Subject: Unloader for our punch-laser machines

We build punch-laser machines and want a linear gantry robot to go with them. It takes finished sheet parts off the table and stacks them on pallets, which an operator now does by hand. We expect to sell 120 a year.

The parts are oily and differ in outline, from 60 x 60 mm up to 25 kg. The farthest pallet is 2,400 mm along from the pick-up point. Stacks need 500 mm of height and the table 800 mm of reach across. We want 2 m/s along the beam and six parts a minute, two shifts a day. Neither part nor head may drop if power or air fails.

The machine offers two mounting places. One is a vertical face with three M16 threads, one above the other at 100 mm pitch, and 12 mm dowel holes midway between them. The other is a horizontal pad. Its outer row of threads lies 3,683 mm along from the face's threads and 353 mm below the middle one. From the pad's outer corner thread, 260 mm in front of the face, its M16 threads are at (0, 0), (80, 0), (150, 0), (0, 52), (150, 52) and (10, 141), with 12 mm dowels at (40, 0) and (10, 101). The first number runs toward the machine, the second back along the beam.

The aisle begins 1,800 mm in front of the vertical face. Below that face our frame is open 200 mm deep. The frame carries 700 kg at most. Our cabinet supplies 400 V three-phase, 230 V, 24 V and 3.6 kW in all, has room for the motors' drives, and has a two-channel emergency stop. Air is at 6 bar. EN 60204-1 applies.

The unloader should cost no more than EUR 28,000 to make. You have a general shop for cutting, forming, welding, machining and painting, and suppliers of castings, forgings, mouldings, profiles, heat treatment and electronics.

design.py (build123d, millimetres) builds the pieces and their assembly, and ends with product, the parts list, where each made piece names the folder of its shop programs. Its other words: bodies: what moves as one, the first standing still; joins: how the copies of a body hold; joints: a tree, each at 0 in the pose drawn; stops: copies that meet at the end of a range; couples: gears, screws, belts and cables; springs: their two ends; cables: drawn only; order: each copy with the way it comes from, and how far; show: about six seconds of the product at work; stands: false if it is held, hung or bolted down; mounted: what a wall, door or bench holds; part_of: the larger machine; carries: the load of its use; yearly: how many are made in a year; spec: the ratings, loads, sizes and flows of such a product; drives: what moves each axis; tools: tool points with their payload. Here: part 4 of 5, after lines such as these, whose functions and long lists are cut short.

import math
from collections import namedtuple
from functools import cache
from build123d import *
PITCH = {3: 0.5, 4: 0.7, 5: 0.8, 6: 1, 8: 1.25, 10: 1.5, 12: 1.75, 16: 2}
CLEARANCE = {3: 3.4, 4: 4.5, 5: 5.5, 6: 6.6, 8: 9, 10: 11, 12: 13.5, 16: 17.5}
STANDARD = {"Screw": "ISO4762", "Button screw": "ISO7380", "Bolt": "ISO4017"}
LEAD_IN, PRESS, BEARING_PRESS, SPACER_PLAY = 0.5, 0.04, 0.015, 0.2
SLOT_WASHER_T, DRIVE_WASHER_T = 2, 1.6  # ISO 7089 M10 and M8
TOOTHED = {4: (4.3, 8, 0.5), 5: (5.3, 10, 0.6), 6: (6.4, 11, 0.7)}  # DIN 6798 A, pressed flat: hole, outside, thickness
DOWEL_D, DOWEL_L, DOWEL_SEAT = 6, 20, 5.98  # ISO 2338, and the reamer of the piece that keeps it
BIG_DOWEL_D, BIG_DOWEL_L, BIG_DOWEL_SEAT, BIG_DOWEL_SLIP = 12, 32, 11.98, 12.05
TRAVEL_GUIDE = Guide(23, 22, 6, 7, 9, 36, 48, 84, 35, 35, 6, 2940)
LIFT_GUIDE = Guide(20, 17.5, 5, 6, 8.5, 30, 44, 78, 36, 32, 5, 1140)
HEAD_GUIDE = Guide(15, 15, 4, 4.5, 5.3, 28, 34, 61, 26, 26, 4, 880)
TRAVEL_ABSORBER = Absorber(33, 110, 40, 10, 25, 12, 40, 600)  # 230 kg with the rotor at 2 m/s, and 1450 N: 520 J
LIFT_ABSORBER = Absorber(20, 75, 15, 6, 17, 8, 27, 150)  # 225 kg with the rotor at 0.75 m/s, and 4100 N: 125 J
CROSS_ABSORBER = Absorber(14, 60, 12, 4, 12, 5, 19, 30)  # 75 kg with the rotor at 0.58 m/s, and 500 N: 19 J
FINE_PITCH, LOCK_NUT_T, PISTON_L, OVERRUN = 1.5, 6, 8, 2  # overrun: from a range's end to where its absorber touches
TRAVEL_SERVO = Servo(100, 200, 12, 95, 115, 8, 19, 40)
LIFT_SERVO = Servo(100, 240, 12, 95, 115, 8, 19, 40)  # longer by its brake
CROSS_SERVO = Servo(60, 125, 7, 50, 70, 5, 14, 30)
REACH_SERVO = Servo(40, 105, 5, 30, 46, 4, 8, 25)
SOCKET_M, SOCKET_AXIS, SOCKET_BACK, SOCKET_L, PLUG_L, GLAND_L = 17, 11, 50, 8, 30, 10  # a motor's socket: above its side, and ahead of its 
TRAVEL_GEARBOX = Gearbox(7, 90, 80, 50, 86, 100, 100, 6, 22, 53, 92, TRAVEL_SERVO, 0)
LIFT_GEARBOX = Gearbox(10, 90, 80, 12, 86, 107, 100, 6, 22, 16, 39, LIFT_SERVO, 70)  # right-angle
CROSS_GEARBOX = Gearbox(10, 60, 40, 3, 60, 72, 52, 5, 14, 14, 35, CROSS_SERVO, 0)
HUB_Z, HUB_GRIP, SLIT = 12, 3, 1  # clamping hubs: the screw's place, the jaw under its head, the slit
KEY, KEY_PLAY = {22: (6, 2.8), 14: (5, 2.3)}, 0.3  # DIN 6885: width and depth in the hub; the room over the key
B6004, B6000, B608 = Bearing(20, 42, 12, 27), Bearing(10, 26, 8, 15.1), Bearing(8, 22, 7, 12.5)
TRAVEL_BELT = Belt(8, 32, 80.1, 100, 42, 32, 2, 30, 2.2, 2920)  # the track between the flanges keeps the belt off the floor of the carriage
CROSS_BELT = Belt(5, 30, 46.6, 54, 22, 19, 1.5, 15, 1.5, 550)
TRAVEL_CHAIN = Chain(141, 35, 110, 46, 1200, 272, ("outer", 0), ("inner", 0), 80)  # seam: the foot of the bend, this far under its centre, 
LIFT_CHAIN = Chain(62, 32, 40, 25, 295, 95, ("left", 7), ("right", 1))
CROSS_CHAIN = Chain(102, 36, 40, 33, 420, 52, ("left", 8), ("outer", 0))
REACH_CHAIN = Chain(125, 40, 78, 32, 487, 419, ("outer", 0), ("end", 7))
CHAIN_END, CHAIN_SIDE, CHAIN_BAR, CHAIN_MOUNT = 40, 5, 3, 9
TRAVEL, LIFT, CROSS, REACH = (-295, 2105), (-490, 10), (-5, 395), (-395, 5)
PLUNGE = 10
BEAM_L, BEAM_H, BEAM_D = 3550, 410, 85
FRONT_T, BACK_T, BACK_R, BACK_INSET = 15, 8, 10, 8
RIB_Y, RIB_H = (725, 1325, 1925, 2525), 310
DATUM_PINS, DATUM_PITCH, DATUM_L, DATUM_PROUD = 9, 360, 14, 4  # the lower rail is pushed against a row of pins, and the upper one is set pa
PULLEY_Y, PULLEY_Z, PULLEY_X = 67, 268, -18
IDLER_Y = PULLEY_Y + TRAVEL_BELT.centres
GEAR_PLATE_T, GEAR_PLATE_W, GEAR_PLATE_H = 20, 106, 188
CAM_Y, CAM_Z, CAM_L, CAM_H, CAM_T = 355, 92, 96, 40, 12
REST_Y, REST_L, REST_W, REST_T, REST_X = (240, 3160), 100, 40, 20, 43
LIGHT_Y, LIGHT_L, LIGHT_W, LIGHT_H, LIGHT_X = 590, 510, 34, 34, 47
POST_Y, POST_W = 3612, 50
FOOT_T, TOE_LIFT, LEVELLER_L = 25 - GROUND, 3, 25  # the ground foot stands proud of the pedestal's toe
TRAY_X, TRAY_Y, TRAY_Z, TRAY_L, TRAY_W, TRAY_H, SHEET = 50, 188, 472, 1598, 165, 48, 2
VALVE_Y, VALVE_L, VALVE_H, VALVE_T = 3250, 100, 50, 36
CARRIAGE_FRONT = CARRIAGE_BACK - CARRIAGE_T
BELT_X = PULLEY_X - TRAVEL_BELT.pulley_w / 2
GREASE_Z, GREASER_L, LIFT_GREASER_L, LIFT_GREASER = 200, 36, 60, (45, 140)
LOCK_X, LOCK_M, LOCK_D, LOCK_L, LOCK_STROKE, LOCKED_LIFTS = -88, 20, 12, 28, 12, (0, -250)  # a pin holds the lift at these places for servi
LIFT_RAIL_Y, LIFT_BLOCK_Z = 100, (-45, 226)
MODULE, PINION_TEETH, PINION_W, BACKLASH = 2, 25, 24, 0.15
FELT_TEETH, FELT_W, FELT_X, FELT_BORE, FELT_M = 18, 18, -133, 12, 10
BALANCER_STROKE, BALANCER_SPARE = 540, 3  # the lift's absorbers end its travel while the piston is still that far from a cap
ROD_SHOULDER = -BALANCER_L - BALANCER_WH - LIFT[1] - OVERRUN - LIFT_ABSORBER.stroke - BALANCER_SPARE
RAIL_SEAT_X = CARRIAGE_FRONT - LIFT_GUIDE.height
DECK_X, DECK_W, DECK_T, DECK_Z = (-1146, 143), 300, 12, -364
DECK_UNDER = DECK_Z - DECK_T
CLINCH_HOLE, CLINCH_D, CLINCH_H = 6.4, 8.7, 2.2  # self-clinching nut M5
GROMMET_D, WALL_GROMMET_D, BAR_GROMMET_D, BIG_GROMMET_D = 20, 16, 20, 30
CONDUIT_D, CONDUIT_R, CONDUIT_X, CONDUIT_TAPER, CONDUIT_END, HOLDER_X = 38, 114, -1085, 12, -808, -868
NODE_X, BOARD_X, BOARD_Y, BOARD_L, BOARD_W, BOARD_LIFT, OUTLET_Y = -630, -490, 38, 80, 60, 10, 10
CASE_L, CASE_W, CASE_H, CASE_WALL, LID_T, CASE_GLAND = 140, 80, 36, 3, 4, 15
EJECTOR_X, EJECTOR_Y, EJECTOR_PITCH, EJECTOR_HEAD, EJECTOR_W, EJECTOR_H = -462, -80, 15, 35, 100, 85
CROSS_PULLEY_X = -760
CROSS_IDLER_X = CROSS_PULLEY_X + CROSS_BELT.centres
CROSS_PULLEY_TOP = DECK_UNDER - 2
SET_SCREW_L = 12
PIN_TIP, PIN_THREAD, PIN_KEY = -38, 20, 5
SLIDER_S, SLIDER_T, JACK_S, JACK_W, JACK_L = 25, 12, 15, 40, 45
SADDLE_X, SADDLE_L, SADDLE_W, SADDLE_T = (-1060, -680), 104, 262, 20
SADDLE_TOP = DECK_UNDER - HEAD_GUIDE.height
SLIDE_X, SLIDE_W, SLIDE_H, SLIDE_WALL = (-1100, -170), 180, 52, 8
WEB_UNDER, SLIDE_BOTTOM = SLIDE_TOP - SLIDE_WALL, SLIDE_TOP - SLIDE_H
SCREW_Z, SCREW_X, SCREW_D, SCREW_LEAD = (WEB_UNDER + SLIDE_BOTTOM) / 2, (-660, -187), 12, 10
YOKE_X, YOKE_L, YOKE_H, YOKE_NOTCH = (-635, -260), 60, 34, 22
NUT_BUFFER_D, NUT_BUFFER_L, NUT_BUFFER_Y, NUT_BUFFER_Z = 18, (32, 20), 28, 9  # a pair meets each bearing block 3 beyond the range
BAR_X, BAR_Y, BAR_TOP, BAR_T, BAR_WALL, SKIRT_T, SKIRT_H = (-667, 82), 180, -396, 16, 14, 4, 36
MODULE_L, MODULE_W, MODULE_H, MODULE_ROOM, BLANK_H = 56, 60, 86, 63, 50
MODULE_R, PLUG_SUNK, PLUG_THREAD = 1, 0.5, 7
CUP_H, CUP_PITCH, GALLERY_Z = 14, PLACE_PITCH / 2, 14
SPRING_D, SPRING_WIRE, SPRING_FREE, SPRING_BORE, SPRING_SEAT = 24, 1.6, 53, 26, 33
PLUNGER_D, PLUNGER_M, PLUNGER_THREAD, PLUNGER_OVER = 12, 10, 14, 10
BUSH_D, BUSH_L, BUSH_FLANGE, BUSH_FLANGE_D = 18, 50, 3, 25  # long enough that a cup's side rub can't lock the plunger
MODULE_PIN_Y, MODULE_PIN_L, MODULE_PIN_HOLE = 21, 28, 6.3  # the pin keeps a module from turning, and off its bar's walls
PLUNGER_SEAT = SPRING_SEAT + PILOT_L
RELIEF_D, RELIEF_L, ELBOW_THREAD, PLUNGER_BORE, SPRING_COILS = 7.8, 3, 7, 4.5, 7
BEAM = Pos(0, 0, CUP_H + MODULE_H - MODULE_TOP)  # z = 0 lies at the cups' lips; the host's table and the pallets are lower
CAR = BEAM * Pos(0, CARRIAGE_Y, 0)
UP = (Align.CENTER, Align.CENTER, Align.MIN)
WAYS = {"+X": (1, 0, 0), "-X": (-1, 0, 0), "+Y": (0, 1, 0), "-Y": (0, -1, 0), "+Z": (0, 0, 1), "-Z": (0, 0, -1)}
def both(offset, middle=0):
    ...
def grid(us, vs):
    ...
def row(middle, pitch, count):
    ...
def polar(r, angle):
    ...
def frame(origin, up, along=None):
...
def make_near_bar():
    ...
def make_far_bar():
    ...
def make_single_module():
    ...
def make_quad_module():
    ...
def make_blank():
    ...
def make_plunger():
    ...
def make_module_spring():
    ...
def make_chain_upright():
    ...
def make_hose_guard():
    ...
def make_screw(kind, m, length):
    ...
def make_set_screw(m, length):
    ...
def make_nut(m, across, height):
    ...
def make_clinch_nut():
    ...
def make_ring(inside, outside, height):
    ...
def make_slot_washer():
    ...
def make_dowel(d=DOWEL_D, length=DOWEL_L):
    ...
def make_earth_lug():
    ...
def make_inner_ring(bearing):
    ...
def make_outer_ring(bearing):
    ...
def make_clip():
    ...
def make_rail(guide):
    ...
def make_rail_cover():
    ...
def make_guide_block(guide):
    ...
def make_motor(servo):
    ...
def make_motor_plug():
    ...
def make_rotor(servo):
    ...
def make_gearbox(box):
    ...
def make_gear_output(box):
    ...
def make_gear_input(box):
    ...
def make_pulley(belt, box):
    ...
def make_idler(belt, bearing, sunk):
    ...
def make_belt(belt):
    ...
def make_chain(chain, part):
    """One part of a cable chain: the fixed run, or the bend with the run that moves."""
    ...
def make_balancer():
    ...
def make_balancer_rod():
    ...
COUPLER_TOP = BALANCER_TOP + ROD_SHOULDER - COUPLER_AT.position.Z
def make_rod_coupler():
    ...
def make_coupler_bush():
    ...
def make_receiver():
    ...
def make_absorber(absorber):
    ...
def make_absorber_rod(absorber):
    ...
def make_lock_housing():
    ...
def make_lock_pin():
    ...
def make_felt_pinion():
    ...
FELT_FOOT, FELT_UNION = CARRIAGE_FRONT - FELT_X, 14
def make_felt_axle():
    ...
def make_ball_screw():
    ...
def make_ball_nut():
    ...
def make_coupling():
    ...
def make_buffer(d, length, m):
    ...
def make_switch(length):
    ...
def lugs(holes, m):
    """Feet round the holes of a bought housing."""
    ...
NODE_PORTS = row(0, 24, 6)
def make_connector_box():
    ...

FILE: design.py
def make_work_light():
    with BuildPart() as light:
        extrude(Plane.YZ * outline(*mirrored((LIGHT_W / 2, 0), (LIGHT_W / 2, LIGHT_H, 5))), LIGHT_L / 2, both=True)
        lugs(LIGHT_HOLES, 6)
        with Locations(frame((0, 0, 22), "+X")):
            Cylinder(7, LIGHT_L + 6)
    return light.part


def make_greaser(length, holes):
    with BuildPart() as manifold:
        block(both(length / 2), both(13), (0, 20))
        with Locations((0, 0, 20)):
            Cylinder(4, 12, align=UP)
        drill(on("+Z", 20, holes), CLEARANCE[5], 20)
    return manifold.part


REGULATOR_PORTS = (-40, -9, 22)


def make_regulator():
    with BuildPart() as regulator:
        block(both(62), both(22), (0, 28))
        with Locations(*on("+Z", 28, grid((-24, 12, 46), [3]))):
            Cylinder(15, 13, align=UP)
        with Locations(*on("-Y", -22, grid(REGULATOR_PORTS, [16]))):
            Cylinder(6, 16, align=UP)
        drill(on("-Z", 0, REGULATOR_HOLES), 5, 13)
    return regulator.part


def make_balancer_valve():
    with BuildPart() as valve:  # the knobs of its regulator and of its dump valve, and its safety valve
        block(both(VALVE_L / 2), both(VALVE_H / 2), (0, VALVE_T))
        with Locations(*on("+Z", VALVE_T, grid(row(0, 33, 3), [0]))):
            Cylinder(14, 24, align=UP)
        with Locations(frame((0, 0, VALVE_T / 2), "+X")):
            Cylinder(8, VALVE_L + 12)
        lugs(VALVE_HOLES, 6)
    return valve.part


def make_filter():
    with BuildPart() as air_filter:
        block(both(14), both(22), (0, 32))
        with Locations(frame((-14, 0, 17), "-X")):
            Cylinder(11, 50, align=UP)
            with Locations((0, 0, 50)):
                Cylinder(14, 12, align=UP)
        drill(on("-Z", 0, FILTER_HOLES), 5, 13)
    return air_filter.part


def make_node():
    with BuildPart() as node:
        with BuildSketch():
            RectangleRounded(150, 50, 5)
        extrude(amount=26)
        lugs(NODE_HOLES, 5)
        with Locations(*on("+Z", 26, grid(NODE_PORTS, [0]))):
            Cylinder(7, 12, align=UP)
    return node.part


def make_conduit():
    (dx, dy), end = polar(CONDUIT_R, 90 - CONDUIT_TAPER), CONDUIT_END - CONDUIT_X
    with BuildPart() as conduit:  # its corrugation is left out
        with BuildLine() as path:
            leg = Line((end, -conduit_y(CONDUIT_END)), (dx, -dy))
            ThreePointArc((dx, -dy), (-CONDUIT_R, 0), (dx, dy))
            Line((dx, dy), (end, conduit_y(CONDUIT_END)))
        with BuildSketch(Plane(leg @ 0, z_dir=leg % 0)):
            Circle(CONDUIT_D / 2 - 0.05)
            Circle(CONDUIT_D / 2 - 1.5, mode=Mode.SUBTRACT)
        sweep(path=path.wire())
    return conduit.part


def make_grommet(d, wall=SHEET):
    hole, rim = d - 4, d + 2
    with BuildPart() as grommet:
        turned((hole, 1.5), (rim, 1.5), (rim, 0), (d, 0), (d, -wall), (d + 1.2, -wall), (d, -wall - 2), (hole, -wall - 2))
    return grommet.part


def make_conduit_holder():
    with BuildPart() as holder:
        block(both(10), both(CONDUIT_D / 2 + 3), (0, 2 * CONDUIT_D + 4))
        lugs(HOLDER_HOLES, 5)
        drill(on("+X", 15, grid([0], [at.position.Z - DECK_Z for at in CONDUITS_AT])), CONDUIT_D - 0.1, 30)
    return holder.part


EJECTOR_PORTS = on("+Z", EJECTOR_H, grid(row(EJECTOR_HEAD / 2, EJECTOR_PITCH, len(MODULES_AT)), [-25]))
EJECTOR_INLETS = on("-X", -EJECTOR_L / 2, grid([-25, 0], [55])) + on("+Z", EJECTOR_H, [((EJECTOR_HEAD - EJECTOR_L) / 2, 25)])  # air, blow-off air, M12 for bus and valves
CASE_GLANDS = on("+X", CASE_L / 2, [(0, BOARD_LIFT + BOARD_T + 4)]) + on("-X", -CASE_L / 2, grid(both(OUTLET_Y), [BOARD_LIFT + BOARD_T + 4]))


def make_ejector():
    with BuildPart() as terminal:  # a head with the inlets, and a slice with its silencer for each module
        block(both(EJECTOR_L / 2), both(EJECTOR_W / 2), (0, EJECTOR_H))
        for port in EJECTOR_PORTS:
            block(both(0.5, port.position.X - EJECTOR_PITCH / 2), both(EJECTOR_W), (EJECTOR_H - 2, EJECTOR_H), Mode.SUBTRACT)
            block(both(6, port.position.X), (10, 40), (EJECTOR_H, EJECTOR_H + 8))
        with Locations(*EJECTOR_PORTS):
            Cylinder(4.5, 8, align=UP)
        with Locations(*EJECTOR_INLETS):
            Cylinder(7, 12, align=UP)
        drill(on("-Z", 0, EJECTOR_HOLES), 5, 10)
    return terminal.part


def make_board_case():
    with BuildPart() as case:  # with bosses for the board, and a gland for each cable
        with BuildSketch():
            RectangleRounded(CASE_L, CASE_W, 5)
        extrude(amount=CASE_H)
        lugs(CASE_HOLES, 5)
        with Locations(*CASE_GLANDS):
            Cylinder(7.5, CASE_GLAND, align=UP)
        with BuildSketch(Plane.XY.offset(CASE_WALL)):
            Rectangle(CASE_L - 2 * CASE_WALL, CASE_W - 2 * CASE_WALL)
            with Locations(*LID_HOLES):
                Rectangle(12, 12, mode=Mode.SUBTRACT)
        extrude(amount=CASE_H, mode=Mode.SUBTRACT)
        with Locations(*BOARD_HOLES):
            Cylinder(3.5, BOARD_LIFT, align=UP)
        drill(CASE_GLANDS, 6.2, CASE_GLAND + CASE_WALL, -CASE_GLAND)
        drill(on("+Z", BOARD_LIFT, BOARD_HOLES), 3, 7.5)
        drill(on("+Z", CASE_H, LID_HOLES), 4, 10)
    return case.part


def make_case_lid():
    with BuildPart() as lid:  # its seal is moulded in
        with BuildSketch():
            RectangleRounded(CASE_L, CASE_W, 5)
        extrude(amount=LID_T)
        drill(on("+Z", LID_T, LID_HOLES), CLEARANCE[4], LID_T)
    return lid.part


def make_elbow():
    with BuildPart() as elbow:  # M5, for 4 mm hose
        turned((2.5, -5), (5, -5), (5, 0), (9, 0), (9, 15), (0, 15), (0, 11), (2.5, 11))
        with Locations(frame((0, 0, 10), "+X")):
            Cylinder(4, 13, align=UP)
            Cylinder(1.25, 13, align=UP, mode=Mode.SUBTRACT)
    return elbow.part


def make_bush():
    end = BUSH_FLANGE - BUSH_L
    with BuildPart() as bush:
        turned((PLUNGER_D, end), (BUSH_D - 0.6, end), (BUSH_D + PRESS, end + 0.8), (BUSH_D + PRESS, 0), (BUSH_FLANGE_D, 0), (BUSH_FLANGE_D, BUSH_FLANGE), (PLUNGER_D, BUSH_FLANGE))
    return bush.part

def make_cup(d, m):
    h, hole = CUP_H, 0.5 * m
    with BuildPart() as cup:  # one and a half folds, on a threaded nipple; its mesh filter, its restrictor and the tread of its lip are left out
        turned((hole, m + 1), (m, m + 1), (m, 0), (0.55 * d, 0), (0.55 * d, -0.15 * h), (0.95 * d, -0.38 * h), (0.58 * d, -0.62 * h), (d, 0.6 - h), (d, -h),
               (d - 2, -h), (0.42 * d, -0.62 * h), (0.7 * d, -0.38 * h), (hole, -0.2 * h))
    return cup.part


def base_of(body):
    return BEAM if body in ("beam", "travel pulley", "travel rotor") else CAR


def screws(name):
    """All copies of one size of screw."""
    return [base_of(joint.body) * seat * make_screw(joint.kind, joint.m, joint.length) for joint in SCREWED if joint.name == name for seat in joint.seats]


def toothed_washers(m):
    washer = make_ring(*TOOTHED[m])  # its teeth are left out
    return [base_of(joint.body) * seat * washer for joint in SCREWED if joint.m == m for seat in joint.washer_seats]


def absorbers(k, make):
    """The bodies or the rods of one axis' two absorbers."""
    _, absorber, places = ABSORBERS[k]
    piece = make(absorber)
    return [base_of(body) * at * piece for body, at in places]


def placed(base, places, piece):
    return [base * at * piece for at in places]


if __name__ == "__main__":
    washer, dowel, plug = make_end_washer(), make_dowel(), make_motor_plug()
    assembly = Compound(children=[
        BEAM * make_front_plate(),  # Front plate-1
        BEAM * BACK_AT * make_beam_back(),  # Beam back-1
        *placed(BEAM, [Pos(FRONT_T, y, BEAM_H / 2) for y in RIB_Y], make_beam_rib()),  # Beam rib
        BEAM * BACK_AT * make_end_cap(),  # End cap-1
        *placed(BEAM, [Pos(REST_X, y, BACK_INSET) for y in REST_Y], make_rest_pad()),  # Rest pad
        BEAM * FRAME_PAD_AT * make_frame_pad(),  # Frame pad-1
        BEAM * FRAME_AT * make_end_frame(),  # End frame-1
        *placed(BEAM, [seat * Pos(0, 0, -BIG_DOWEL_L / 2) for seat in FRAME_DOWELS], make_dowel(BIG_DOWEL_D, BIG_DOWEL_L)),  # Frame dowel
        BEAM * PEDESTAL_AT * make_pedestal(),  # Pedestal-1
        BEAM * FOOT_AT * make_foot_plate(),  # Foot plate-1
        *placed(BEAM * FOOT_AT, LEVELLERS, make_set_screw(10, LEVELLER_L)),  # Levelling screw
        BEAM * FOOT_AT * Pos(0, POST_W / 2, FOOT_T) * make_gusset(),  # Gusset-1
        *placed(BEAM, SETTINGS_AT, make_setting_block()),  # Setting block
        *placed(BEAM, [seat * Pos(0, 0, -DATUM_L) for seat in DATUM_SEATS], make_dowel(DOWEL_D, DATUM_L)),  # Datum pin
        *placed(BEAM, TRAVEL_RAILS_AT, make_rail(TRAVEL_GUIDE)),  # Travel rail
        *placed(BEAM, TRAVEL_RAILS_AT, make_rail_cover()),  # Rail cover
        *placed(BEAM, RAIL_STOPS_AT, make_rail_stop()),  # Rail stop
        BEAM * STOP_AT * make_stop_block(),  # Stop block-1
        BEAM * STOP_LUG_AT * make_stop_lug(),  # Stop lug-1
        BEAM * CAM_AT * make_reference_cam(),  # Reference cam-1
        BEAM * GEAR_PLATE_AT * make_gearbox_plate(),  # Gearbox plate-1
        *placed(BEAM, on("-X", 0, GEAR_PLATE_HOLES), make_slot_washer()),  # Slot washer
        *placed(BEAM, on("-Y", 0, TENSION_HOLES), make_nut(8, 13, 6.8)),  # Tension nut
        BEAM * TRAVEL_GEAR_AT * make_gearbox(TRAVEL_GEARBOX),  # Travel gearbox-1
        BEAM * TRAVEL_GEAR_AT * make_gear_output(TRAVEL_GEARBOX),  # Travel gear output-1
        BEAM * TRAVEL_MOTOR_AT * make_gear_input(TRAVEL_GEARBOX),  # Travel gear input-1
        BEAM * TRAVEL_MOTOR_AT * make_motor(TRAVEL_SERVO),  # Travel motor-1
        BEAM * TRAVEL_MOTOR_AT * make_rotor(TRAVEL_SERVO),  # Travel rotor-1
        BEAM * TRAVEL_PULLEY_AT * make_pulley(TRAVEL_BELT, TRAVEL_GEARBOX),  # Travel pulley-1
        BEAM * IDLER_AT * make_idler_pin(),  # Idler pin-1
        *placed(BEAM * IDLER_AT, [Pos(0, 0, z) for z in IDLER_BEARING_Z], make_inner_ring(B6004)),  # Idler inner ring
        *placed(BEAM * IDLER_AT, [Pos(0, 0, z) for z in IDLER_BEARING_Z], make_outer_ring(B6004)),  # Idler outer ring
        BEAM * IDLER_AT * Pos(0, 0, IDLER_BEARING_Z[0] + B6004.width) * make_idler_spacer(),  # Idler spacer-1
        BEAM * IDLER_AT * Pos(0, 0, -PULLEY_X) * make_idler(TRAVEL_BELT, B6004, TRAVEL_BELT.rim),  # Travel idler-1
        *placed(BEAM, TRAVEL_WASHERS_AT, washer),  # End washer
        CAR * PINION_WASHER_AT * washer,  # End washer-3
        BEAM * frame((BELT_X, (PULLEY_Y + IDLER_Y) / 2, PULLEY_Z), "-X", "+Y") * make_belt(TRAVEL_BELT),  # Travel belt-1
        *placed(BEAM, BRACKETS_AT, make_tray_bracket()),  # Tray bracket
        *placed(BEAM, TRAYS_AT, make_chain_tray()),  # Chain tray
        BEAM * BOX_AT * make_connector_box(),  # Connector box-1
        BEAM * VALVE_AT * make_balancer_valve(),  # Balancer valve-1
        BEAM * RECEIVER_AT * make_receiver(),  # Air receiver-1
        BEAM * LIGHT_AT * make_work_light(),  # Work light-1
        CAR * TRAVEL_CHAIN_AT * make_chain(TRAVEL_CHAIN, "fixed"),  # Travel chain run-1
        CAR * TRAVEL_CHAIN_AT * make_chain(TRAVEL_CHAIN, "moving"),  # Travel chain bend-1

        CAR * CARRIAGE_AT * make_carriage_plate(),  # Carriage plate-1
        *placed(CAR, TRAVEL_BLOCKS_AT, make_guide_block(TRAVEL_GUIDE)),  # Travel block
        *placed(CAR, LIFT_BLOCKS_AT, make_guide_block(LIFT_GUIDE)),  # Lift block
        *placed(CAR, ANCHORS_AT, make_belt_anchor()),  # Belt anchor
        *placed(CAR, ANCHORS_AT, make_belt_clamp()),  # Belt clamp
        CAR * ARM_AT * make_buffer_arm(),  # Buffer arm-1
        CAR * TRAVEL_MOUNT_AT * make_travel_mount(),  # Travel mount-1
        *absorbers(0, make_absorber),  # Travel absorber
        *absorbers(0, make_absorber_rod),  # Travel absorber rod
        CAR * LIFT_STOP_AT * make_lift_stop(),  # Lift stop-1
        CAR * LOCK_AT * make_lock_housing(),  # Lock housing-1
        CAR * LOCK_AT * make_lock_pin(),  # Lock pin-1
        *placed(CAR, GREASERS_AT, make_greaser(GREASER_L, GREASER_HOLES)),  # Grease manifold
        CAR * LIFT_GREASER_AT * make_greaser(LIFT_GREASER_L, LIFT_GREASER_HOLES),  # Lift manifold-1
        CAR * FELT_AT * make_felt_axle(),  # Felt axle-1
        CAR * FELT_AT * make_felt_pinion(),  # Felt pinion-1
        CAR * TRAVEL_SWITCH_AT * make_switch(-CARRIAGE_FRONT - CAM_T - 2),  # Travel switch-1
        CAR * MAST_AT * make_chain_mast(),  # Chain mast-1
        *placed(CAR, EARTH_LUGS_AT, make_earth_lug()),  # Earth lug
        *placed(CAR, DRIVE_POSTS_AT, make_drive_post()),  # Drive post
        CAR * DRIVE_PLATE_AT * make_drive_plate(),  # Drive plate-1
        CAR * ECCENTRIC_AT * make_drive_eccentric(),  # Drive eccentric-1
        *placed(CAR, DRIVE_WASHERS_AT, make_ring(8.4, 16, DRIVE_WASHER_T)),  # Drive washer
        CAR * LIFT_GEAR_AT * make_gearbox(LIFT_GEARBOX),  # Lift gearbox-1
        CAR * LIFT_GEAR_AT * make_gear_output(LIFT_GEARBOX),  # Lift gear output-1
        CAR * LIFT_MOTOR_AT * make_gear_input(LIFT_GEARBOX),  # Lift gear input-1
        CAR * LIFT_MOTOR_AT * make_motor(LIFT_SERVO),  # Lift motor-1
        CAR * LIFT_MOTOR_AT * make_rotor(LIFT_SERVO),  # Lift rotor-1
        CAR * PINION_AT * make_pinion(),  # Pinion-1
        CAR * BALANCER_AT * make_balancer_hanger(),  # Balancer hanger-1
        CAR * BALANCER_AT * make_balancer(),  # Balancer-1
        CAR * BALANCER_AT * make_balancer_rod(),  # Balancer rod-1
        CAR * CHAIN_STAY_AT * make_chain_stay(),  # Chain stay-1
        CAR * LIFT_CHAIN_AT * make_chain(LIFT_CHAIN, "fixed"),  # Lift chain run-1
        CAR * LIFT_CHAIN_AT * make_chain(LIFT_CHAIN, "moving"),  # Lift chain bend-1

        *placed(CAR, RAIL_STRIPS_AT, make_rail_strip()),  # Rail strip
        *placed(CAR, LIFT_RAILS_AT, make_rail(LIFT_GUIDE)),  # Lift rail
        CAR * RACK_AT * make_rack(),  # Rack-1
        CAR * CROSS_PLATE_AT * make_cross_plate(),  # Cross plate-1
        CAR * NEAR_SIDE_AT * make_near_side_plate(),  # Near side plate-1
        CAR * FAR_SIDE_AT * make_far_side_plate(),  # Far side plate-1
        *placed(CAR, LIFT_MOUNTS_AT, make_lift_mount()),  # Lift mount
        *absorbers(1, make_absorber),  # Lift absorber
        *absorbers(1, make_absorber_rod),  # Lift absorber rod
        CAR * DECK_AT * make_deck(),  # Deck-1
        *placed(CAR, [seat * Pos(0, 0, -DOWEL_L / 2) for seat in DECK_DOWELS + YOKE_DOWELS + POST_DOWELS], dowel),  # Dowel
        CAR * ROD_ANCHOR_AT * make_rod_anchor(),  # Rod anchor-1
        CAR * COUPLER_AT * make_rod_coupler(),  # Rod coupler-1
        CAR * COUPLER_AT * make_coupler_bush(),  # Coupler bush-1
        *placed(CAR, CROSS_RAILS_AT + REACH_RAILS_AT, make_rail(HEAD_GUIDE)),  # Head rail
        CAR * CROSS_GEAR_AT * make_gearbox(CROSS_GEARBOX),  # Cross gearbox-1
        CAR * CROSS_GEAR_AT * make_gear_output(CROSS_GEARBOX),  # Cross gear output-1
        CAR * CROSS_MOTOR_AT * make_gear_input(CROSS_GEARBOX),  # Cross gear input-1
        CAR * CROSS_MOTOR_AT * make_motor(CROSS_SERVO),  # Cross motor-1
        CAR * CROSS_MOTOR_AT * make_rotor(CROSS_SERVO),  # Cross rotor-1
        CAR * CROSS_PULLEY_AT * make_pulley(CROSS_BELT, CROSS_GEARBOX),  # Cross pulley-1
        CAR * CROSS_PULLEY_AT * SET_SCREW_SEAT * make_set_screw(4, SET_SCREW_L),  # Set screw-1
        CAR * CROSS_IDLER_AT * make_idler(CROSS_BELT, B6000, 0),  # Cross idler-1
        CAR * CROSS_IDLER_AT * make_cross_idler_pin(),  # Cross idler pin-1
        *placed(CAR * CROSS_IDLER_AT, [Pos(), Pos(0, 0, CROSS_BELT.pulley_w - B6000.width)], make_inner_ring(B6000)),  # Cross inner ring
        *placed(CAR * CROSS_IDLER_AT, [Pos(), Pos(0, 0, CROSS_BELT.pulley_w - B6000.width)], make_outer_ring(B6000)),  # Cross outer ring
        CAR * CROSS_IDLER_AT * Pos(0, 0, B6000.width) * make_cross_idler_spacer(),  # Cross idler spacer-1
        CAR * Pos(CROSS_IDLER_X, 0, CROSS_PULLEY_TOP) * make_slot_washer(),  # Idler washer-1
        CAR * SLIDER_AT * make_idler_slider(),  # Idler slider-1
        CAR * JACK_AT * make_jack_block(),  # Jack block-1
        CAR * SLIDER_AT * Pos(0, 0, SLIDER_T) * make_nut(10, 16, 8.4),  # Idler nut-1
        CAR * Pos((CROSS_PULLEY_X + CROSS_IDLER_X) / 2, 0, CROSS_PULLEY_TOP - CROSS_BELT.pulley_w / 2) * make_belt(CROSS_BELT),  # Cross belt-1
        *placed(CAR, SLIDE_STOPS_AT, make_slide_stop()),  # Slide stop

        CAR * CROSS_SWITCH_AT * make_switch(DECK_Z - SADDLE_TOP - 2),  # Cross switch-1
        CAR * NEAR_COVER_AT * make_near_nose_strip(),  # Near nose strip-1
        CAR * FAR_COVER_AT * make_far_nose_strip(),  # Far nose strip-1
        CAR * NEAR_COVER_AT * make_near_cover(),  # Near cover-1
        CAR * FAR_COVER_AT * make_far_cover(),  # Far cover-1
        CAR * HOOD_AT * make_hood(),  # Hood-1
        *placed(CAR, CONDUITS_AT, make_conduit()),  # Conduit
        *placed(CAR, HOLDERS_AT, make_conduit_holder()),  # Conduit holder
        *placed(CAR, CLINCH_AT, make_clinch_nut()),  # Clinch nut
        *placed(CAR, GROMMETS_AT, make_grommet(GROMMET_D)),  # Grommet
        BEAM * LIGHT_GROMMET_AT * make_grommet(WALL_GROMMET_D, BACK_T),  # Wall grommet-1
        CAR * SLIDE_GROMMET_AT * make_grommet(WALL_GROMMET_D, SLIDE_WALL),  # Wall grommet-2
        *placed(CAR, BAR_GROMMETS_AT, make_grommet(BAR_GROMMET_D, BAR_WALL)),  # Bar grommet
        CAR * BIG_GROMMET_AT * make_grommet(BIG_GROMMET_D),  # Big grommet-1
        CAR * REGULATOR_AT * make_regulator(),  # Regulator-1
        CAR * FILTER_AT * make_filter(),  # Air filter-1
        CAR * NODE_AT * make_node(),  # Bus node-1
        CAR * BOARD_AT * make_supply_board(),  # Supply board-1
        CAR * CASE_AT * make_board_case(),  # Board case-1
        CAR * CASE_AT * Pos(0, 0, CASE_H) * make_case_lid(),  # Case lid-1
        CAR * EJECTOR_AT * make_ejector(),  # Ejector block-1
        CAR * CROSS_CHAIN_AT * make_chain(CROSS_CHAIN, "fixed"),  # Cross chain run-1
        CAR * CROSS_CHAIN_AT * make_chain(CROSS_CHAIN, "moving"),  # Cross chain bend-1
        CAR * REACH_CHAIN_AT * make_chain(REACH_CHAIN, "fixed"),  # Reach chain run-1
        CAR * REACH_CHAIN_AT * make_chain(REACH_CHAIN, "moving"),  # Reach chain bend-1

        *placed(CAR, CROSS_BLOCKS_AT + REACH_BLOCKS_AT, make_guide_block(HEAD_GUIDE)),  # Head block
        *placed(CAR, SADDLES_AT, make_saddle()),  # Saddle
        *placed(CAR, CROSS_MOUNTS_AT, make_cross_mount()),  # Cross mount
        *absorbers(2, make_absorber),  # Cross absorber
        *absorbers(2, make_absorber_rod),  # Cross absorber rod
        *placed(CAR, JAWS_AT, make_belt_jaw()),  # Belt jaw
        CAR * SLIDE_AT * make_cross_slide(),  # Cross slide-1
        CAR * END_PLATE_AT * make_slide_end_plate(),  # Slide end plate-1
        CAR * END_COVER_AT * make_end_cover(),  # End cover-1
        CAR * HOUSING_AT * make_screw_housing(),  # Screw housing-1
        CAR * SUPPORT_AT * make_screw_support(),  # Screw support-1
        CAR * BALL_SCREW_AT * make_bearing_retainer(),  # Bearing retainer-1
        CAR * BALL_SCREW_AT * make_ball_screw(),  # Ball screw-1
        *placed(CAR * BALL_SCREW_AT, [Pos(0, 0, z) for z in SCREW_BEARING_Z], make_inner_ring(B608)),  # Screw inner ring
        *placed(CAR * BALL_SCREW_AT, [Pos(0, 0, z) for z in SCREW_BEARING_Z], make_outer_ring(B608)),  # Screw outer ring
        CAR * BALL_SCREW_AT * Pos(0, 0, SCREW_BEARING_Z[0] - 4) * make_nut(8, 13, 4),  # Screw lock nut-1
        CAR * COUPLING_AT * make_coupling(),  # Coupling-1
        CAR * REACH_MOTOR_AT * make_motor(REACH_SERVO),  # Reach motor-1
        CAR * REACH_MOTOR_AT * make_rotor(REACH_SERVO),  # Reach rotor-1
        CAR * COVER_POST_AT * make_cover_post(),  # Cover post-1
        CAR * UNDER_COVER_AT * make_under_cover(),  # Under cover-1

        *placed(CAR, YOKES_AT, make_yoke()),  # Yoke
        CAR * BRIDGE_AT * make_nut_bridge(),  # Nut bridge-1
        CAR * NUT_AT * make_ball_nut(),  # Ball nut-1
        *placed(CAR * BRIDGE_AT, NUT_BUFFER_SEATS[:2], make_buffer(NUT_BUFFER_D, NUT_BUFFER_L[0], 4)),  # Long nut buffer
        *placed(CAR * BRIDGE_AT, NUT_BUFFER_SEATS[2:], make_buffer(NUT_BUFFER_D, NUT_BUFFER_L[1], 4)),  # Short nut buffer
        CAR * BARS_AT[0] * make_near_bar(),  # Near bar-1
        CAR * BARS_AT[1] * make_far_bar(),  # Far bar-1
        CAR * UPRIGHT_AT * make_chain_upright(),  # Chain upright-1
        *placed(CAR, GUARDS_AT, make_hose_guard()),  # Hose guard
        *placed(CAR, BLANKS_AT, make_blank()),  # Blank
        *placed(CAR, [at * Pos(0, 0, PLUNGE + BAR_T) for at in MODULES_AT], make_bush()),  # Bush
        *placed(CAR, SINGLES_AT, make_single_module()),  # Single module
        *placed(CAR, QUADS_AT, make_quad_module()),  # Quad module
        *placed(CAR, MODULES_AT, make_plunger()),  # Plunger
        *placed(CAR, [at * MODULE_PIN_AT for at in MODULES_AT], make_dowel(DOWEL_D, MODULE_PIN_L)),  # Module pin
        *placed(CAR, [at * Pos(0, 0, -SPRING_SEAT) for at in MODULES_AT], make_module_spring()),  # Module spring
        *placed(CAR, [at * Pos(0, 0, CLIP_Z) for at in MODULES_AT], make_clip()),  # Clip
        *placed(CAR, ELBOWS_AT, make_elbow()),  # Elbow
        *placed(CAR, [at * seat * Pos(0, 0, -PLUG_SUNK) for at in QUADS_AT for seat in PLUG_SEATS], make_set_screw(5, 5)),  # Plug
        *placed(CAR, [at * Pos(0, 0, -MODULE_H) for at in SINGLES_AT], make_cup(46, PLUNGER_M)),  # Large cup
        *placed(CAR, [at * Pos(x, y, -MODULE_H) for at in QUADS_AT for x, y in CUP_HOLES], make_cup(24, 5)),  # Small cup

        BEAM * TRAVEL_MOTOR_AT * plug_seat(TRAVEL_SERVO) * plug,  # Motor plug-1
        CAR * LIFT_MOTOR_AT * plug_seat(LIFT_SERVO) * plug,  # Motor plug-2
        CAR * CROSS_MOTOR_AT * plug_seat(CROSS_SERVO) * plug,  # Motor plug-3
        CAR * REACH_MOTOR_AT * plug_seat(REACH_SERVO) * plug,  # Motor plug-4

        *screws("Screw M3x8"),  # Screw M3x8
        *screws("Screw M3x10"),  # Screw M3x10
        *screws("Screw M4x12"),  # Screw M4x12
        *screws("Screw M4x16"),  # Screw M4x16
        *screws("Screw M4x20"),  # Screw M4x20
        *screws("Screw M4x25"),  # Screw M4x25
        *screws("Screw M5x16"),  # Screw M5x16
        *screws("Screw M5x20"),  # Screw M5x20
        *screws("Screw M5x25"),  # Screw M5x25
        *screws("Screw M5x30"),  # Screw M5x30
        *screws("Screw M5x40"),  # Screw M5x40
        *screws("Screw M5x50"),  # Screw M5x50
        *screws("Screw M5x60"),  # Screw M5x60
        *screws("Screw M6x20"),  # Screw M6x20
        *screws("Screw M6x25"),  # Screw M6x25
        *screws("Screw M6x30"),  # Screw M6x30
        *screws("Screw M6x45"),  # Screw M6x45
        *screws("Screw M6x70"),  # Screw M6x70
        *screws("Screw M8x20"),  # Screw M8x20
        *screws("Screw M8x25"),  # Screw M8x25
        *screws("Screw M8x30"),  # Screw M8x30
        *screws("Screw M8x35"),  # Screw M8x35
        *screws("Screw M8x40"),  # Screw M8x40
        *screws("Screw M8x50"),  # Screw M8x50
        *screws("Screw M10x30"),  # Screw M10x30
        *screws("Screw M10x50"),  # Screw M10x50
        *screws("Screw M16x50"),  # Screw M16x50
        *screws("Screw M16x55"),  # Screw M16x55
        *screws("Button screw M4x8"),  # Button screw M4x8
        *screws("Button screw M5x10"),  # Button screw M5x10
        *screws("Button screw M6x10"),  # Button screw M6x10
        *screws("Button screw M6x12"),  # Button screw M6x12
        *screws("Bolt M6x45"),  # Bolt M6x45
        *screws("Bolt M8x80"),  # Bolt M8x80
        *toothed_washers(4),  # Toothed washer M4
        *toothed_washers(5),  # Toothed washer M5
        *toothed_washers(6),  # Toothed washer M6
    ])


# ---------------------------------------------------------------- the product
def each(name, last, first=1):
    return [f"{name}-{k}" for k in range(first, last + 1)]


def one(*names):
    return [f"{name}-1" for name in names]


def world(base, point):
    return list((base * Pos(*point)).position)


def made(name, material, finish, **more):
    return {name: {"folder": name.lower().replace(" ", "_"), "material": material, "finish": finish, **more}}


def bought(name, sold_as, finish=None, grams=None, **more):
    return {name: {"bought": sold_as, **({"finish": finish} if finish else {}), **({"grams": grams} if grams else {}), **more}}


def threads(seats, m, depth, male=False, pitch=None):
    return [{"male": male, "d": m, "pitch": pitch or PITCH[m], "from": list(seat.position), "to": list((seat * Pos(0, 0, -depth)).position)} for seat in seats]


def guide_pieces(name, guide, size, block_grams):
    sold_as = f"linear guide size {size}, preloaded, with wipers and " + ("lubricating elements and grease nipples" if guide is HEAD_GUIDE else "grease unions")
    return {**bought(f"{name} rail", sold_as, "steel", material="bearing steel 100Cr6"),
            **bought(f"{name} block", sold_as, "#4a4c48 paint" if guide is TRAVEL_GUIDE else "steel", block_grams, threads=threads(on("+Z", guide.height, block_holes(guide)), guide.block_m, guide.block_m + 3))}


def socket_thread(at=Pos(), male=False):
    return threads([at * Pos(0, 0, SOCKET_L)], SOCKET_M, SOCKET_L, male, pitch=1)


def absorber_pieces(name, absorber, grams):
    sold_as = f"hydraulic shock absorber M{absorber.m} x {FINE_PITCH}, stroke {absorber.stroke}, {absorber.joules} J, self-compensating, with return spring and lock nut"
    return {**bought(f"{name} absorber", sold_as, "blackened steel", round(0.8 * grams), threads=threads([Pos()], absorber.m, absorber.length - LOCK_NUT_T, True, FINE_PITCH)),
            **bought(f"{name} absorber rod", sold_as, "blackened steel", round(0.2 * grams))}


def motor_pieces(name, servo, sold_as, grams):
    return {**bought(f"{name} motor", sold_as, "#35373a paint", round(0.78 * grams), threads=socket_thread(plug_seat(servo), male=True)),
            **bought(f"{name} rotor", sold_as, "steel", round(0.22 * grams))}


def gearbox_pieces(name, box, sold_as, grams):
    tapped = threads(on("+Z", 0, bolt_square(box.circle)), box.m, 2.5 * box.m - 1) + threads(under([motor_seat(box)], 0, bolt_square(box.servo.circle)), box.servo.m, 2 * box.servo.m + 1)
    return {**bought(f"{name} gearbox", sold_as, "#1c1d1f paint", round(0.65 * grams), threads=tapped),
            **bought(f"{name} gear output", sold_as, "steel", round(0.32 * grams), threads=threads([Pos(0, 0, box.tip)], 8, 19) if box.shaft_d > 20 else []),
            **bought(f"{name} gear input", sold_as, "steel", round(0.03 * grams), threads=threads([clamp_seat(box.servo.shaft_d, HUB_Z, 4) * Pos(0, 0, -HUB_GRIP - SLIT)], 4, 10))}


def small_buffer(name, length):
    return bought(name, f"polyurethane buffer {NUT_BUFFER_D} x {length}, 90 Shore A, with M4 stud", "black rubber", 3 + length // 4, threads=threads([Pos()], 4, 8, male=True))


def chain_pieces(name, chain):
    sold_as = f"cable chain {chain.width} x {chain.height}, pitch {chain.pitch}, with end brackets that have threaded inserts and strain relief combs"
    return {key: value for label, part in (("run", "fixed"), ("bend", "moving"))
            for key, value in bought(f"{name} chain {label}", sold_as, "#2c2d2f plastic", material="PA6-GF30", threads=threads(chain_seats(chain, part), 6 if chain is TRAVEL_CHAIN else 5, CHAIN_MOUNT)).items()}


STEEL, SHEET_STEEL, ALU, PROFILE = "mild steel S235", "steel DC01", "aluminium 6061-T6", "aluminium 6063-T6"
WHITE, BLACK, GREY = "#f4f5f8 paint", "#2a2b2d paint", "#414346 paint"
CYLINDER = f"air cylinder ISO 15552, 63 x {BALANCER_STROKE}, low-friction seals, with pipe and silencer"
COUPLER, FELT = "floating rod coupler M16 x 1.5 with flange, 2 mm each way", "felt lubricating pinion, module 2, 18 teeth, on a feed axle M10"
LOCK, BALL_SCREW = "index plunger M20 x 1.5, pin 12, with rest position", "ball screw 12 x 10, ends machined, nut with wipers and grease nipple"
CUP = "NBR with treaded lip for oiled sheet, with sealing ring, filter and 0.4 restrictor"
BRIGHT = [joint.name for joint in (PEDESTAL_FIX, TENSION_FIX, STOP_FIX, BRACKET_FIX, BLANK_FIX, END_PLATE_FIX, CROSS_BLOCK_FIX)]

pieces = {
    **made("Front plate", STEEL, WHITE), **made("Beam back", STEEL, WHITE, inside="#303134 paint"), **made("Beam rib", STEEL, WHITE),
    **made("End cap", STEEL, WHITE), **made("Rest pad", STEEL, WHITE), **made("Frame pad", STEEL, WHITE), **made("End frame", STEEL, WHITE),
    **made("Pedestal", STEEL, WHITE), **made("Foot plate", STEEL, WHITE), **made("Gusset", STEEL, WHITE), **made("Setting block", STEEL, WHITE),
    **made("Rail stop", ALU, "aluminium"), **made("Stop block", STEEL, "blackened steel"), **made("Reference cam", STEEL, "zinc steel"),
    **made("Gearbox plate", STEEL, "blackened steel", threads=threads(on("-Y", -GEAR_PLATE_W / 2, [(x - FRONT_T, z - PULLEY_Z) for x, z in TENSION_HOLES]), 8, 34)),
    **made("Idler pin", "steel C45", "blackened steel"), **made("Idler spacer", "free-cutting steel 11SMnPb30", "blackened steel"),
    **made("End washer", "free-cutting steel 11SMnPb30", "blackened steel"), **made("Tray bracket", STEEL, WHITE), **made("Chain tray", SHEET_STEEL, WHITE),
    **made("Carriage plate", ALU, BLACK), **made("Belt anchor", ALU, BLACK), **made("Belt clamp", ALU, BLACK), **made("Chain mast", STEEL, GREY),
    **made("Drive post", ALU, "aluminium"), **made("Drive plate", ALU, "aluminium"), **made("Pinion", "case-hardening steel 16MnCr5", "steel"), **made("Balancer hanger", ALU, BLACK),
    **made("Chain stay", STEEL, BLACK), **made("Rail strip", ALU, BLACK), **made("Rack", "steel C45", "blackened steel"),
    **made("Near side plate", ALU, BLACK), **made("Far side plate", ALU, BLACK), **made("Deck", ALU, "aluminium"), **made("Rod anchor", STEEL, "zinc steel"),
    **made("Slide stop", ALU, "aluminium"), **made("Cross idler spacer", "free-cutting steel 11SMnPb30", "blackened steel"),
    **made("Cross idler pin", "steel C45", "blackened steel", threads=threads([Pos(0, 0, PIN_TIP + PIN_THREAD)], 10, PIN_THREAD, male=True)),
    **made("Near nose strip", SHEET_STEEL, WHITE), **made("Far nose strip", SHEET_STEEL, WHITE), **made("Near cover", SHEET_STEEL, WHITE),
    **made("Far cover", SHEET_STEEL, WHITE), **made("Hood", SHEET_STEEL, WHITE), **made("Supply board", "FR4", "green plastic"),
    **made("Saddle", ALU, "aluminium"), **made("Belt jaw", ALU, "aluminium"), **made("Cross slide", PROFILE, "aluminium", inside=BLACK),
    **made("Slide end plate", STEEL, "zinc steel"), **made("Screw housing", ALU, "aluminium"), **made("Screw support", ALU, "aluminium"),
    **made("Bearing retainer", STEEL, "blackened steel"), **made("Cover post", ALU, "aluminium"), **made("Under cover", SHEET_STEEL, BLACK),
    **made("Yoke", ALU, BLACK), **made("Nut bridge", ALU, BLACK), **made("Near bar", PROFILE, "aluminium"), **made("Far bar", PROFILE, "aluminium"),
    **made("Chain upright", STEEL, GREY), **made("Blank", ALU, "aluminium"),
    **made("Single module", ALU, "aluminium", threads=threads([Pos(0, 0, -PLUNGER_SEAT)], PLUNGER_M, PLUNGER_THREAD + 3)),
    **made("Quad module", ALU, "aluminium", threads=threads([Pos(0, 0, -PLUNGER_SEAT)], PLUNGER_M, PLUNGER_THREAD + 3)),
    **made("Plunger", "stainless steel 303", "stainless steel", threads=threads([Pos(0, 0, -PLUNGER_SEAT - RELIEF_L)], PLUNGER_M, PLUNGER_THREAD - RELIEF_L, male=True)),
    **made("Module spring", "stainless steel 304", "stainless steel"), **made("Stop lug", STEEL, WHITE), **made("Buffer arm", STEEL, BLACK),
    **made("Travel mount", STEEL, "blackened steel"), **made("Lift mount", STEEL, "blackened steel"), **made("Cross mount", ALU, "aluminium"), **made("Lift stop", STEEL, "blackened steel"),
    **made("Drive eccentric", "steel C45", "blackened steel"), **made("Cross plate", ALU, BLACK), **made("Idler slider", STEEL, "blackened steel"), **made("Jack block", STEEL, "blackened steel"),
    **made("Hose guard", SHEET_STEEL, WHITE), **made("End cover", SHEET_STEEL, "zinc steel"),

    **guide_pieces("Travel", TRAVEL_GUIDE, 25, 510), **guide_pieces("Lift", LIFT_GUIDE, 20, 300), **guide_pieces("Head", HEAD_GUIDE, 15, 180),
    **bought("Rail cover", "self-adhesive rail cover strip 15 x 0.3", "stainless steel", material="stainless steel 304"),
    **motor_pieces("Travel", TRAVEL_SERVO, "servo motor 400 V 1.5 kW, 4.8 N m, 3300 rpm, thermistor overload protector, multiturn absolute encoder", 6200),
    **motor_pieces("Lift", LIFT_SERVO, "servo motor 400 V 1.5 kW, 4.8 N m, 3000 rpm, spring-applied brake 24 V 9 N m, thermistor overload protector, multiturn absolute encoder", 7400),
    **motor_pieces("Cross", CROSS_SERVO, "servo motor 230 V 400 W, 1.27 N m, 3000 rpm, thermistor overload protector, multiturn absolute encoder", 1400),
    **motor_pieces("Reach", REACH_SERVO, "servo motor 230 V 100 W, 0.32 N m, 3000 rpm, thermistor overload protector, multiturn absolute encoder", 500),
    **bought("Motor plug", "keyed hybrid connector M17, 14 A, with cable gland", "#35373a paint", 45, threads=socket_thread()),
    **gearbox_pieces("Travel", TRAVEL_GEARBOX, "planetary gearbox size 90, 7:1, 6 arcmin", 4400),
    **gearbox_pieces("Lift", LIFT_GEARBOX, "right-angle planetary gearbox size 90, 10:1, 6 arcmin", 5600),
    **gearbox_pieces("Cross", CROSS_GEARBOX, "planetary gearbox size 60, 10:1, 6 arcmin", 1000),
    **bought("Travel pulley", "toothed pulley HTD 8M, 32 teeth, bore 22 with keyway", "steel", material="steel C45"),
    **bought("Travel idler", "toothed idler HTD 8M, 32 teeth, for two 6004", "#5c5e63 paint", material="steel C45"),
    **bought("Cross pulley", "toothed pulley HTD 5M, 30 teeth, bore 14 with keyway and M4 tapped hole", "aluminium", material=ALU, threads=threads([SET_SCREW_SEAT], 4, SET_SCREW_L - KEY_PLAY)),
    **bought("Cross idler", "toothed idler HTD 5M, 30 teeth, for two 6000", "aluminium", material=ALU),
    **bought("Travel belt", "toothed belt HTD 8M-30, steel cord, open-ended, 5920 long", "#3a3c42 plastic", 1250, material="TPU"),
    **bought("Cross belt", "toothed belt HTD 1250-5M-15, steel cord", "#3a3c42 plastic", 80, material="TPU"),
    **bought("Ball screw", BALL_SCREW, "steel", material="bearing steel 100Cr6", threads=threads([Pos(0, 0, -2 * B608.width + 1)], 8, 10, male=True, pitch=1)),
    **bought("Ball nut", BALL_SCREW, "steel", 140),
    **bought("Coupling", "bellows coupling 22 x 28 with clamping hubs, bores 8 and 6", "aluminium", 25, threads=threads([seat * Pos(0, 0, -HUB_GRIP - SLIT) for seat in COUPLING_SEATS], 3, 8)),
    **bought("Balancer", CYLINDER, "#b4b7c6 paint", 3600, threads=threads(on("+Z", 0, BALANCER_HOLES), 8, 18)),
    **bought("Balancer rod", CYLINDER, "chrome", 1800, threads=threads([Pos(0, 0, ROD_SHOULDER)], 16, 32, True, FINE_PITCH)),
    **bought("Rod coupler", COUPLER, "zinc steel", 300), **bought("Coupler bush", COUPLER, "zinc steel", 90, threads=threads([Pos(0, 0, COUPLER_TOP)], 16, COUPLER_TOP, pitch=FINE_PITCH)),
    **bought("Air receiver", "air receiver 10 l, 16 bar, with feet, two G1/2 unions and a drain", "stainless steel", 6600),
    **chain_pieces("Travel", TRAVEL_CHAIN), **chain_pieces("Lift", LIFT_CHAIN), **chain_pieces("Cross", CROSS_CHAIN), **chain_pieces("Reach", REACH_CHAIN),
    **bought("Idler inner ring", "BEARING 6004"), **bought("Idler outer ring", "BEARING 6004"),
    **bought("Cross inner ring", "BEARING 6000"), **bought("Cross outer ring", "BEARING 6000"),
    **bought("Screw inner ring", "BEARING 608"), **bought("Screw outer ring", "BEARING 608"),
    **absorber_pieces("Travel", TRAVEL_ABSORBER, 680), **absorber_pieces("Lift", LIFT_ABSORBER, 170), **absorber_pieces("Cross", CROSS_ABSORBER, 60),
    **bought("Lock housing", LOCK, "blackened steel", 70, threads=threads([Pos()], LOCK_M, LOCK_L, True, FINE_PITCH)), **bought("Lock pin", LOCK, "blackened steel", 70),
    **small_buffer("Long nut buffer", NUT_BUFFER_L[0]), **small_buffer("Short nut buffer", NUT_BUFFER_L[1]),
    **bought("Travel switch", "inductive switch M12 x 72, range 4, 24 V PNP, with lock nut and plug", "chrome", 40, threads=threads([Pos()], 12, 50, male=True, pitch=1)),
    **bought("Cross switch", "inductive switch M12 x 58, range 4 on all metals, 24 V PNP, with lock nut and plug", "chrome", 32, threads=threads([Pos()], 12, 36, male=True, pitch=1)),
    **bought("Connector box", "power inlet box IP65 for the 400 V, 230 V and 24 V supply, with keyed sockets, earth stud and G1/2 air inlet", "#c8cace paint", 1400),
    **bought("Work light", "LED machine light 24 V 12 W", "white plastic", 620),
    **bought("Grease manifold", "grease distributor, two outlets", "blackened steel", 130), **bought("Lift manifold", "grease distributor, five outlets", "blackened steel", 220),
    **bought("Felt axle", FELT, "zinc steel", 110, threads=threads([Pos(0, 0, FELT_FOOT + 12)], FELT_M, 12, male=True)), **bought("Felt pinion", FELT, "#c9b98f plastic", 8),
    **bought("Regulator", "air service block: shut-off valve, two regulators, pressure switch", "aluminium", 450, threads=threads(on("-Z", 0, REGULATOR_HOLES), 5, 13)),
    **bought("Balancer valve", "air service block G1/4: non-relieving regulator, lockable shut-off and dump valve, safety valve 5 bar", "black plastic", 480),
    **bought("Air filter", "air filter G1/8, 5 um", "aluminium", 120, threads=threads(on("-Z", 0, FILTER_HOLES), 5, 13)),
    **bought("Bus node", "fieldbus node IP67 24 V 4 W, six M12 ports", "dark grey plastic", 300),
    **bought("Ejector block", "ejector terminal IP65 24 V 14 W, fourteen normally-on ejectors 15 wide with valves, check valves and vacuum switches", "#d3d5db paint", 2100,
             threads=threads(on("-Z", 0, EJECTOR_HOLES), 5, 10)),
    **bought("Board case", f"enclosure IP65 {CASE_L} x {CASE_W} x {CASE_H + LID_T} with threaded inserts and three M12 glands", "#c8cace plastic", material="PC",
             threads=threads(on("+Z", BOARD_LIFT, BOARD_HOLES), 3, 7.5) + threads(on("+Z", CASE_H, LID_HOLES), 4, 10)),
    **bought("Case lid", f"lid with seal for the enclosure {CASE_L} x {CASE_W}", "clear", material="PC"),
    **bought("Earth lug", "ring cable lug DIN 46234 6-6, tinned", "zinc steel", material="copper"),
    **{f"Toothed washer M{m}": {"bought": f"toothed lock washer DIN 6798 A {TOOTHED[m][0]}", "finish": "zinc steel", "material": "spring steel"} for m in TOOTHED},
    **bought("Conduit", "corrugated conduit 38", "#303130 plastic", material="PA6", flexible=True),
    **bought("Conduit holder", "conduit clip for two 38 conduits", "black plastic", material="PA6"),
    **bought("Clinch nut", "self-clinching nut M5 for 2 mm sheet, knurled", "zinc steel", threads=threads([Pos(0, 0, 0.95 * SHEET)], 5, 0.95 * SHEET + CLINCH_H)),
    **bought("Grommet", "cable grommet for a 20 mm hole in 2 mm sheet", "black rubber", material="rubber"),
    **bought("Wall grommet", "cable grommet for a 16 mm hole in an 8 mm wall", "black rubber", material="rubber"),
    **bought("Bar grommet", "cable grommet for a 20 mm hole in a 14 mm wall", "black rubber", material="rubber"),
    **bought("Big grommet", "cable grommet for a 30 mm hole in 2 mm sheet", "black rubber", material="rubber"),
    **bought("Bush", "flanged guide bush 12 x 18 x 50, self-lubricating", "bronze", material="sintered bronze"),
    **bought("Elbow", "push-in swivel elbow M5 with sealing ring, hose 4", "chrome", 6, threads=threads([Pos()], 5, 5, male=True)),
    **bought("Large cup", f"bellows suction cup 46, M10, {CUP}", "black rubber", 16, threads=threads([Pos(0, 0, 11)], 10, 11, male=True)),
    **bought("Small cup", f"bellows suction cup 24, M5, {CUP}", "black rubber", 4, threads=threads([Pos(0, 0, 6)], 5, 6, male=True)),
    **bought("Clip", "DIN6799 9"), **bought("Plug", "ISO4026 M5x5"), **bought("Set screw", f"ISO4026 M4x{SET_SCREW_L}"), **bought("Dowel", "ISO2338 6x20"), **bought("Tension nut", "ISO4032 M8"),
    **bought("Frame dowel", f"ISO2338 {BIG_DOWEL_D}x{BIG_DOWEL_L}"), **bought("Module pin", f"ISO2338 {DOWEL_D}x{MODULE_PIN_L}"), **bought("Levelling screw", f"ISO4026 M10x{LEVELLER_L}"), **bought("Drive washer", "ISO7089 M8"),
    **bought("Datum pin", f"ISO2338 {DOWEL_D}x{DATUM_L}"), **bought("Idler nut", "ISO4032 M10"), **bought("Idler washer", "ISO7089 M10"), **bought("Slot washer", "ISO7089 M10"), **bought("Screw lock nut", "ISO4035 M8x1"),

    **{joint.name: {"bought": f"{STANDARD[joint.kind]} M{joint.m}x{joint.length}", "finish": "zinc steel" if joint.name in BRIGHT else "blackened steel"} for joint in SCREWED},
    **bought(HOST_FIX.name, f"ISO4762 M{HOST_FIX.m}x{HOST_FIX.length}", hosted=True),
}

# ---------------------------------------------------------------- bodies and joints
MODULES = each("Single module", len(SINGLES_AT)) + each("Quad module", len(QUADS_AT))


def module_fittings(k):
    """The cups and plugs of module k, counted from 0."""
    q = k - len(SINGLES_AT)
    return ([f"Large cup-{k + 1}"], []) if q < 0 else (each("Small cup", 4 * q + 4, 4 * q + 1), each("Plug", 3 * q + 3, 3 * q + 1))


bodies = {
    "beam": one("Front plate"),
    "travel rotor": one("Travel rotor", "Travel gear input"),
    "travel pulley": one("Travel pulley", "Travel gear output", "End washer"),
    "travel idler": one("Travel idler") + each("Idler outer ring", 2),
    "carriage": one("Carriage plate", "Buffer arm", "Travel mount", "Lift stop", "Lift manifold", "Felt axle", "Travel switch", "Chain mast", "Drive plate", "Drive eccentric",
                    "Lift gearbox", "Lift motor", "Balancer hanger", "Balancer", "Chain stay", "Lift chain run", "Travel chain bend")
    + each("Travel block", 4) + each("Lift block", 4) + each("Belt anchor", 2) + each("Belt clamp", 2) + each("Grease manifold", 2) + each("Drive post", 2) + each("Drive washer", 3)
    + each("Dowel", 9, 7) + each("Earth lug", 2) + ["Motor plug-2"],
    "felt pinion": one("Felt pinion"),
    "lift rotor": one("Lift rotor", "Lift gear input"),
    "lift pinion": one("Pinion", "Lift gear output") + ["End washer-3"],
    "lift": one("Deck", "Rack", "Cross plate", "Near side plate", "Far side plate", "Balancer rod", "Rod anchor", "Rod coupler", "Coupler bush", "Cross gearbox", "Cross motor",
                "Cross idler pin", "Cross idler spacer", "Idler washer", "Idler slider", "Jack block", "Idler nut", "Cross belt", "Cross switch", "Near nose strip", "Far nose strip", "Near cover", "Far cover", "Hood",
                "Regulator", "Air filter", "Bus node", "Ejector block", "Supply board", "Board case", "Case lid", "Big grommet", "Lift chain bend", "Cross chain run", "Reach chain run")
    + each("Rail strip", 2) + each("Lift rail", 2) + each("Lift mount", 2) + each("Dowel", 2) + each("Head rail", 2) + each("Cross inner ring", 2) + each("Slide stop", 3)
    + each("Conduit", 2) + each("Conduit holder", 2) + each("Grommet", 2) + each("Clinch nut", 2) + each("Earth lug", 4, 3) + ["Motor plug-3"],
    "cross rotor": one("Cross rotor", "Cross gear input"),
    "cross pulley": one("Cross pulley", "Cross gear output", "Set screw"),
    "cross idler": one("Cross idler") + each("Cross outer ring", 2),
    "cross slide": one("Cross slide", "Slide end plate", "End cover", "Screw housing", "Screw support", "Bearing retainer", "Reach motor", "Cover post", "Under cover", "Cross chain bend")
    + each("Head block", 4) + each("Saddle", 2) + each("Cross mount", 2) + each("Belt jaw", 2) + each("Head rail", 4, 3) + each("Screw outer ring", 3) + ["Motor plug-4", "Wall grommet-2", "Earth lug-5"],
    "ball screw": one("Ball screw", "Screw lock nut", "Coupling", "Reach rotor") + each("Screw inner ring", 3),
    "bars": one("Near bar", "Far bar", "Nut bridge", "Ball nut", "Chain upright", "Reach chain bend") + each("Long nut buffer", 2) + each("Short nut buffer", 2)
    + each("Head block", 8, 5) + each("Yoke", 2) + each("Dowel", 6, 3) + each("Hose guard", 2) + each("Blank", len(BLANKS_AT)) + each("Bush", len(MODULES)) + each("Bar grommet", 2),
    **{f"module {k + 1}": [module, *[f"{name}-{k + 1}" for name in ("Plunger", "Module pin", "Module spring", "Clip", "Elbow")], *sum(module_fittings(k), [])] for k, module in enumerate(MODULES)},
}
for joint in SCREWED:
    bodies[joint.body] += joint.copies + joint.washers


def slide(name, on_body, moves, at, way, limits):
    return {"name": name, "type": "slide", "on": on_body, "moves": moves, "at": list((CAR * at).position), "axis": WAYS[way], "range": list(limits)}


def absorber_of(name, k):
    return [f"{name} absorber-{k}", f"{name} absorber rod-{k}"]


# The bought units whose rod is pushed in along its -z, and kept by a spring or catch of their own: name, on which body, place, stroke, housing and rod
RODS = [(f"{name.lower()} absorber {k}", body, at, absorber.stroke, absorber_of(name, k)) for name, absorber, places in ABSORBERS for k, (body, at) in enumerate(places, 1)]
RODS += [("lock pin", "carriage", LOCK_AT, LOCK_STROKE, one("Lock housing", "Lock pin"))]
for name, body, _, _, (housing, rod) in RODS:
    bodies[body] += [housing]
    bodies[name] = [rod]


def shaft(name, on_body, at, way):
    return {"name": name, "type": "hinge", "on": on_body, "moves": name, "at": list((base_of(on_body) * at).position), "axis": WAYS[way]}


joints = [
    slide("travel", "beam", "carriage", Pos(0, 0, BEAM_H / 2), "+Y", TRAVEL),
    slide("lift", "carriage", "lift", Pos(RAIL_SEAT_X, 0, sum(LIFT_BLOCK_Z) / 2), "+Z", LIFT),
    slide("cross", "lift", "cross slide", Pos(sum(SADDLE_X) / 2, 0, DECK_UNDER), "+X", CROSS),
    slide("reach", "cross slide", "bars", Pos(sum(YOKE_X) / 2, 0, WEB_UNDER), "+X", REACH),
    shaft("travel pulley", "beam", TRAVEL_PULLEY_AT, "+X"), shaft("travel rotor", "beam", TRAVEL_MOTOR_AT, "+X"), shaft("travel idler", "beam", IDLER_AT, "+X"),
    shaft("lift pinion", "carriage", PINION_AT, "+X"), shaft("lift rotor", "carriage", LIFT_MOTOR_AT, "+Z"), shaft("felt pinion", "carriage", FELT_AT, "+X"),
    shaft("cross pulley", "lift", CROSS_PULLEY_AT, "+Z"), shaft("cross rotor", "lift", CROSS_MOTOR_AT, "+Z"), shaft("cross idler", "lift", CROSS_IDLER_AT, "+Z"),
    shaft("ball screw", "cross slide", BALL_SCREW_AT, "+X"),
    *[slide(f"plunge {k + 1}", "bars", f"module {k + 1}", at, "+Z", (0, PLUNGE)) for k, at in enumerate(MODULES_AT)],
    *[{"name": name, "type": "slide", "on": body, "moves": name, "at": list((base_of(body) * at).position), "axis": [round(-c) for c in at.z_axis.direction], "range": [0, stroke], "holds_by": unit}
      for name, body, at, stroke, unit in RODS],
]


def gear_couple(name, wheel, box):
    return {"follows": f"{name.lower()} rotor", "drive": wheel, "ratio": box.ratio, "between": one(f"{name} gear input", f"{name} gear output"), "unit": True}


def belt_couples(name, belt, clamp):
    axis = name.lower()
    return [{"follows": f"{axis} pulley", "drive": axis, "ratio": -360 / (belt.pitch * belt.teeth), "between": one(f"{name} pulley", clamp), "belt": f"{name} belt-1"},
            {"follows": f"{axis} idler", "drive": f"{axis} pulley", "between": one(f"{name} idler", f"{name} pulley"), "belt": f"{name} belt-1"}]


couples = [
    *belt_couples("Travel", TRAVEL_BELT, "Belt anchor"), gear_couple("Travel", "travel pulley", TRAVEL_GEARBOX),
    {"follows": "lift pinion", "drive": "lift", "ratio": 360 / (math.pi * MODULE * PINION_TEETH), "between": one("Pinion", "Rack")}, gear_couple("Lift", "lift pinion", LIFT_GEARBOX),
    {"follows": "felt pinion", "drive": "lift pinion", "ratio": -PINION_TEETH / FELT_TEETH, "between": one("Felt pinion", "Pinion")},
    *belt_couples("Cross", CROSS_BELT, "Belt jaw"), gear_couple("Cross", "cross pulley", CROSS_GEARBOX),
    {"follows": "ball screw", "drive": "reach", "ratio": -360 / SCREW_LEAD, "between": one("Ball screw", "Ball nut"), "unit": True},
]


def bar_of(k):
    return "Near bar-1" if MODULES_AT[k].position.Y < 0 else "Far bar-1"
